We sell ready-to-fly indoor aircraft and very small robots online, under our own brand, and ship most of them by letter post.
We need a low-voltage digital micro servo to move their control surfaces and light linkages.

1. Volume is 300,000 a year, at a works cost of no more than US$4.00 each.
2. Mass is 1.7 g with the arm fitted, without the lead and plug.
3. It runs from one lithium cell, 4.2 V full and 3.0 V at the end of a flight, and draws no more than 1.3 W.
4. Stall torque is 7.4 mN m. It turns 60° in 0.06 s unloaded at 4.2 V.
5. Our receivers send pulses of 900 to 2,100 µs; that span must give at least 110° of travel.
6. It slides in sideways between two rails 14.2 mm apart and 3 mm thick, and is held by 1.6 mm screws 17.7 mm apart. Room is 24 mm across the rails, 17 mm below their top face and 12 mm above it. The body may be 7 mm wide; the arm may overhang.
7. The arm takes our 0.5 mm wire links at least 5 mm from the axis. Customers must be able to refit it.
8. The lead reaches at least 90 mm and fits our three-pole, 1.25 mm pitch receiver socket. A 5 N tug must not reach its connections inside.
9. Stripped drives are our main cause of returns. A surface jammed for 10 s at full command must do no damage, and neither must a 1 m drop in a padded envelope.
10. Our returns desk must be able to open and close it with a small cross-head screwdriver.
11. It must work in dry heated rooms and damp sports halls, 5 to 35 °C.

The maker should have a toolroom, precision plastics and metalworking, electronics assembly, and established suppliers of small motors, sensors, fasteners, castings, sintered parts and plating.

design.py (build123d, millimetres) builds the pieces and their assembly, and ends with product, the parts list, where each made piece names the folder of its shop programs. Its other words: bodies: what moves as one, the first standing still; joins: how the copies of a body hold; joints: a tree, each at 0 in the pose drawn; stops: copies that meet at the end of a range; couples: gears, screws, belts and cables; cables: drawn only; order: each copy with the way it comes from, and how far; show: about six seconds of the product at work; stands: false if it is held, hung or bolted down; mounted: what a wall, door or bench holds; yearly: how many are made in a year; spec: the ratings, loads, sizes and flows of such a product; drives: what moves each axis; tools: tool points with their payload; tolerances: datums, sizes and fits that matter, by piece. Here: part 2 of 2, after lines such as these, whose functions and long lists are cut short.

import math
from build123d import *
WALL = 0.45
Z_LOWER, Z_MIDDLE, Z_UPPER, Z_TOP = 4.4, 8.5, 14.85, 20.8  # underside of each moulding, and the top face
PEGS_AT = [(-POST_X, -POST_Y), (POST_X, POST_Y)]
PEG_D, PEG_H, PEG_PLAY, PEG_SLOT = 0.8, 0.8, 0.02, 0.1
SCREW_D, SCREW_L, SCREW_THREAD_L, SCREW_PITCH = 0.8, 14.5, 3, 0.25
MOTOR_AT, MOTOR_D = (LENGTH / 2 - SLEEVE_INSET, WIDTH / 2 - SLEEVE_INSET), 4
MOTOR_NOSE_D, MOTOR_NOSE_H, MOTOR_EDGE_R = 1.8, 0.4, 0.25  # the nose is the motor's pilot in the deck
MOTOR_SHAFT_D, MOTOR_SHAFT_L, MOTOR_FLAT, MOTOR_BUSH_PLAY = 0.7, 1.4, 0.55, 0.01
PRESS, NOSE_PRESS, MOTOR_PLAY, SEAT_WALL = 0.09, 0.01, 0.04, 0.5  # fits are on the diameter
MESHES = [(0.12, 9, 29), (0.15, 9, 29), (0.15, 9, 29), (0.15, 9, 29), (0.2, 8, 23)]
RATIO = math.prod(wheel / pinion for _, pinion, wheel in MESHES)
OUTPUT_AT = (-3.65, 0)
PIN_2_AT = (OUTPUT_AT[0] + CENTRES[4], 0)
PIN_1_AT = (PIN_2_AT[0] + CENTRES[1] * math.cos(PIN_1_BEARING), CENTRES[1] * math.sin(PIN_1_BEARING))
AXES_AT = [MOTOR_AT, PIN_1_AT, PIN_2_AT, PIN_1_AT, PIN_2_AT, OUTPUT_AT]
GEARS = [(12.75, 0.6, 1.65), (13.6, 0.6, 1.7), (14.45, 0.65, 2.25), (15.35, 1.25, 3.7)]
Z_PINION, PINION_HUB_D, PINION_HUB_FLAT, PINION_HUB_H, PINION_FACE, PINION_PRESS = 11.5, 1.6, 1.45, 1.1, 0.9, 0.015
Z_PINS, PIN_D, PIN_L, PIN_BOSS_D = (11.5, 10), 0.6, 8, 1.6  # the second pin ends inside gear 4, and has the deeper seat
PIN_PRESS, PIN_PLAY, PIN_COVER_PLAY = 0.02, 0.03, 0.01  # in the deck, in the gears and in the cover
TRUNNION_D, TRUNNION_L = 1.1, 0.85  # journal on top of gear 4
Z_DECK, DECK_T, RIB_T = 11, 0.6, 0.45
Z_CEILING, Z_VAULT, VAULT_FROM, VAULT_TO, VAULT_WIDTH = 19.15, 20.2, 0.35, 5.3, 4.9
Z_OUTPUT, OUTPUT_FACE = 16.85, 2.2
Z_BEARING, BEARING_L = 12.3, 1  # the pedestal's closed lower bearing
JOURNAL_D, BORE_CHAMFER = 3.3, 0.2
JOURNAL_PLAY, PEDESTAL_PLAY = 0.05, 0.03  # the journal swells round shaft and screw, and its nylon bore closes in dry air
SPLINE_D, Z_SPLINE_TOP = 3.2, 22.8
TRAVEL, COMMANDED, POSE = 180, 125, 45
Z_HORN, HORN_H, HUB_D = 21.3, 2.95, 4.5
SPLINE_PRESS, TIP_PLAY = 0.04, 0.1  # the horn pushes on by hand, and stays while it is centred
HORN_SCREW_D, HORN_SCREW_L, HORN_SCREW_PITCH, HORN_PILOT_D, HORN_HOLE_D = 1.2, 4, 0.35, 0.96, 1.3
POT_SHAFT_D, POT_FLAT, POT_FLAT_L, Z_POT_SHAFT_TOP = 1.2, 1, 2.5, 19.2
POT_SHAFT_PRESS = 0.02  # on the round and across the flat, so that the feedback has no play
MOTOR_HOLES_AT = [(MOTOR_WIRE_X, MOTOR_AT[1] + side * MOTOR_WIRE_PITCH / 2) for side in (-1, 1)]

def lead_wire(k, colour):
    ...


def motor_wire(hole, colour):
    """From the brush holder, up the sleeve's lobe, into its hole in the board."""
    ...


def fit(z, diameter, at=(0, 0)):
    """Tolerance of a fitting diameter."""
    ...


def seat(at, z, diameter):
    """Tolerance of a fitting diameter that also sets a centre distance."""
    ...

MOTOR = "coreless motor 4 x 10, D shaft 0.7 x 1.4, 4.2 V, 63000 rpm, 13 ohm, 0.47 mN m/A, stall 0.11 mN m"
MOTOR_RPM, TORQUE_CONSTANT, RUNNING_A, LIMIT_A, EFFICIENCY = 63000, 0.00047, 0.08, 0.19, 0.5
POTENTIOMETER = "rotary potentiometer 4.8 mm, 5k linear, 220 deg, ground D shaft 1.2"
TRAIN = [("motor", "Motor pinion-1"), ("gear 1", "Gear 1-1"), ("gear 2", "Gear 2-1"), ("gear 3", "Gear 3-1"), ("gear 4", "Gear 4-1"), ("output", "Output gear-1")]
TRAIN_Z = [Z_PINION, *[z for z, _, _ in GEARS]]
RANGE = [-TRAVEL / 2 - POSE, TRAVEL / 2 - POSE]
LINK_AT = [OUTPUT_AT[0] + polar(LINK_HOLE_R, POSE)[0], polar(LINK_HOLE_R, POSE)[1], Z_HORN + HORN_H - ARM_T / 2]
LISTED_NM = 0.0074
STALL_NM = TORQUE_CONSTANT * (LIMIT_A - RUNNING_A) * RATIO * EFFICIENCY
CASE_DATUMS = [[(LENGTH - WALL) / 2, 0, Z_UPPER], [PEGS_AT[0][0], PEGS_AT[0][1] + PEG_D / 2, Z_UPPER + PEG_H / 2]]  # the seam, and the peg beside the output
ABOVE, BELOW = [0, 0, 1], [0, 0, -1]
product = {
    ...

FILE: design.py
    "pieces": {
        "Upper case": {"folder": "upper_case", "material": "PA6", "finish": "black plastic"},
        "Middle case": {"folder": "middle_case", "material": "PA6", "finish": "black plastic"},
        "Lower case": {"folder": "lower_case", "material": "PA6", "finish": "black plastic"},
        "Motor pinion": {"folder": "motor_pinion", "material": "acetal (POM)", "finish": "white plastic"},
        **{f"Gear {k}": {"folder": f"gear_{k}", "material": "acetal (POM)", "finish": "white plastic"} for k in (1, 2, 3, 4)},
        "Output gear": {"folder": "output_gear", "material": "acetal (POM)", "finish": "white plastic"},
        "Cross horn": {"folder": "cross_horn", "material": "PA6", "finish": "white plastic"},
        "Control board": {"folder": "control_board", "material": "FR4", "finish": "green plastic"},
        "Case screw": {"bought": "thread-forming pan head screw 0.8 x 14.5, cross recess, nickel plated", "material": "steel", "finish": "nickel", "grams": 0.06,
                       "threads": [{"male": True, "d": SCREW_D, "pitch": -SCREW_PITCH, "from": [0, 0, SCREW_THREAD_L - SCREW_L], "to": [0, 0, -SCREW_L]}]},
        "Horn screw": {"bought": "thread-forming flanged pan head screw 1.2 x 4, cross recess, nickel plated", "material": "steel", "finish": "nickel", "grams": 0.06,
                       "threads": [{"male": True, "d": HORN_SCREW_D, "pitch": -HORN_SCREW_PITCH, "from": [0, 0, 0], "to": [0, 0, -HORN_SCREW_L]}]},
        "Gear pin": {"bought": "dowel pin 0.6 x 8, stainless, hardened and ground", "material": "stainless steel 420", "finish": "steel", "grams": 0.018},
        "Motor can": {"bought": MOTOR, "material": "steel, nickel plated", "finish": "nickel", "grams": 0.44},
        "Motor end cap": {"bought": MOTOR, "material": "PBT-GF30", "finish": "black plastic", "grams": 0.02},
        "Motor shaft": {"bought": MOTOR, "material": "stainless steel", "finish": "steel", "grams": 0.04},
        "Potentiometer body": {"bought": POTENTIOMETER, "material": "PBT-GF30", "finish": "green plastic", "grams": 0.06},
        "Potentiometer shaft": {"bought": POTENTIOMETER, "material": "stainless steel", "finish": "steel", "grams": 0.09},
        "Potentiometer leg": {"bought": POTENTIOMETER, "material": "brass, tinned", "finish": "tin", "grams": 0.002},
        "Plug": {"bought": "PicoBlade 51021-0300 plug, 3 poles, 1.25 mm pitch, 1 A, with crimped contacts", "material": "PBT", "finish": "white plastic", "grams": 0.04},
    },
    "bodies": {
        "case": ["Middle case-1", "Upper case-1", "Lower case-1"],
        "motor": ["Motor shaft-1", "Motor pinion-1"],
        **{name: [copy] for name, copy in TRAIN[1:-1]},
        "output": ["Output gear-1", "Cross horn-1", "Horn screw-1", "Potentiometer shaft-1"],
    },
    "joins": [
        ["Gear pin-1", "Middle case-1", "press"], ["Gear pin-2", "Middle case-1", "press"],
        ["Motor can-1", "Middle case-1", "press"], ["Motor pinion-1", "Motor shaft-1", "press"],
        ["Potentiometer body-1", "Middle case-1", "press"], ["Potentiometer shaft-1", "Output gear-1", "press"],
        ["Cross horn-1", "Output gear-1", "press"],
        *[[f"Potentiometer leg-{k}", "Control board-1", "solder"] for k in (1, 2, 3)],
    ],
    "joints": [
        {"name": "output", "type": "hinge", "on": "case", "moves": "output", "at": [*OUTPUT_AT, Z_VAULT], "axis": ABOVE, "range": RANGE},
        *[{"name": name, "type": "hinge", "on": "case", "moves": name, "at": [*at, z], "axis": ABOVE} for (name, _), at, z in zip(TRAIN, AXES_AT, TRAIN_Z)],
    ],
    "stops": [{"joint": "output", "at": end, "between": ["Output gear-1", "Upper case-1"]} for end in RANGE],
    "couples": [{"follows": TRAIN[k][0], "drive": TRAIN[k + 1][0], "ratio": -MESHES[k][2] / MESHES[k][1], "between": [TRAIN[k][1], TRAIN[k + 1][1]]}
                for k in reversed(range(len(MESHES)))],
    # The current limit stalls the output at 8 mN m, where the roots of the last two meshes bear 24 MPa (38 in the notch).
    # The motor's full 0.11 mN m would give 17 mN m and 51 MPa before the notch; acetal yields at 65.
    "drives": [{"joint": "output", "by": ["Motor can-1", "Motor shaft-1"], "rated": LISTED_NM / 3, "peak": STALL_NM, "speed": 6 * MOTOR_RPM / RATIO, "brake": False}],
    "tools": [{"on": "Cross horn-1", "at": LINK_AT, "payload_kg": 0.135}],
    # One rail: 2.8 to 4.2 V from the receiver's cell, on the red and brown wires to J1; 2 mA idle, 80 mA running, 310 mA at most (plug and wires bear 1 A).
    # Motor: H-bridge U2 (1.8 A), by the red and blue wires in the sleeve's lobe to M1.
    # Current limit: U1 reads shunt R3 under the bridge, and cuts the duty at a mean of 190 mA, which the motor draws from 2.6 V up; it is trimmed to the torque at the final test.
    # Potentiometer: its three legs stand in the board, across the rail, the wiper on the converter input of controller U1.
    # Command: the yellow wire, through R1 to the capture input of U1. No brake, fan or stop button.
    # U1's firmware closes the loop, and lets the motor go when the pulses stop or a stall lasts; it is not written here
    "cables": [lead_wire(-1, "#f5b400"), lead_wire(0, "#e03a30"), lead_wire(1, "#8f5a48"),
               motor_wire(MOTOR_HOLES_AT[0], "red"), motor_wire(MOTOR_HOLES_AT[1], "blue")],
    "order": [
        {"put": ["Middle case-1"]},
        {"put": ["Gear pin-1", "Gear pin-2"], "from": ABOVE, "travel": 10},
        {"group": "motor unit", "steps": [{"put": ["Motor can-1", "Motor end cap-1", "Motor shaft-1"]}, {"put": ["Motor pinion-1"], "from": ABOVE, "travel": 5}]},
        {"put": ["@motor unit"], "from": BELOW, "travel": 12},
        # The potentiometer is pressed in alone, by its underside, and the ram backs its shaft while the output gear is pressed down to the pedestal.
        {"put": ["Potentiometer body-1", "Potentiometer shaft-1", "Potentiometer leg-1", "Potentiometer leg-2", "Potentiometer leg-3"], "from": BELOW, "travel": 20},
        *[{"put": [copy], "from": ABOVE, "travel": 10} for _, copy in TRAIN[1:]],  # teeth, pins and journals are greased as they go in
        {"put": ["Upper case-1"], "from": ABOVE, "travel": 10},
        {"put": ["Control board-1"], "from": BELOW, "travel": 10},  # over the legs, onto its stand-offs, and soldered from below
        {"put": ["Plug-1"], "from": ABOVE, "travel": 5},  # comes crimped on the lead, which is soldered to the board here with the motor's wires
        {"put": ["Lower case-1"], "from": BELOW, "travel": 10},
        {"put": ["Case screw-1"], "from": ABOVE, "travel": 18},
        {"put": ["Case screw-2"], "from": BELOW, "travel": 20},
        {"put": ["Cross horn-1"], "from": ABOVE, "travel": 4},
        {"put": ["Horn screw-1"], "from": ABOVE, "travel": 5},
    ],
    "show": [{"move": {"output": angle}, "seconds": seconds}
             for angle, seconds in ((-POSE, 0.8), (-POSE - COMMANDED / 2, 1.1), (-POSE + COMMANDED / 2, 1.6), (-POSE - COMMANDED / 2, 1.2), (0, 1.3))],
    # Wire-eroded inserts hold the centre distances to 0.02 each way. The nylon pieces are gauged and assembled once they have taken up their moisture.
    "tolerances": {
        "Middle case": {"datums": [*CASE_DATUMS, [*PIN_1_AT, Z_PINS[0] + WALL]], "features": [
            seat(MOTOR_AT, Z_DECK + DECK_T / 2, MOTOR_NOSE_D - NOSE_PRESS),
            *[seat(at, z + WALL, PIN_D - PIN_PRESS) for at, z in zip((PIN_1_AT, PIN_2_AT), Z_PINS)],
            seat(OUTPUT_AT, Z_BEARING + BEARING_L / 2, POT_SHAFT_D + PEDESTAL_PLAY),
            *[seat(at, Z_UPPER + PEG_H / 2, PEG_D) for at in PEGS_AT]]},
        "Upper case": {"datums": [*CASE_DATUMS, [*PIN_1_AT, Z_PINS[0] + PIN_L - WALL]], "features": [
            seat(PIN_1_AT, Z_PINS[0] + PIN_L - WALL, PIN_D + PIN_COVER_PLAY),
            seat(PIN_2_AT, Z_CEILING + TRUNNION_L / 2, TRUNNION_D + PIN_PLAY),
            seat(OUTPUT_AT, Z_VAULT, JOURNAL_D + JOURNAL_PLAY),
            *[seat(at, Z_UPPER + PEG_H / 2, PEG_D + PEG_PLAY) for at in PEGS_AT]]},
        "Motor pinion": {"features": [fit(PINION_HUB_H / 2, MOTOR_SHAFT_D - PINION_PRESS)]},
        **{f"Gear {k}": {"features": [fit(face, PIN_D + PIN_PLAY)]} for k, (_, face, _) in enumerate(GEARS[:3], 1)},
        "Gear 4": {"features": [fit(GEARS[3][1], PIN_D + PIN_PLAY), fit(GEARS[3][2] + TRUNNION_L / 2, TRUNNION_D)]},
        "Output gear": {"features": [fit(OUTPUT_FACE / 2, POT_SHAFT_D - POT_SHAFT_PRESS), fit(Z_VAULT - Z_OUTPUT, JOURNAL_D), fit(Z_HORN + WALL - Z_OUTPUT, SPLINE_D)]},
        "Cross horn": {"features": [fit(WALL, SPLINE_D - SPLINE_PRESS)]},
    },
    "stands": False,
    "mounted": ["Upper case-1"],
    "spec": {
        "grams": 1.7, "volts": 4.2, "watts": 1.3,
        "loads": [{"joint": "output", "newton_metres": STALL_NM}],
    },
}
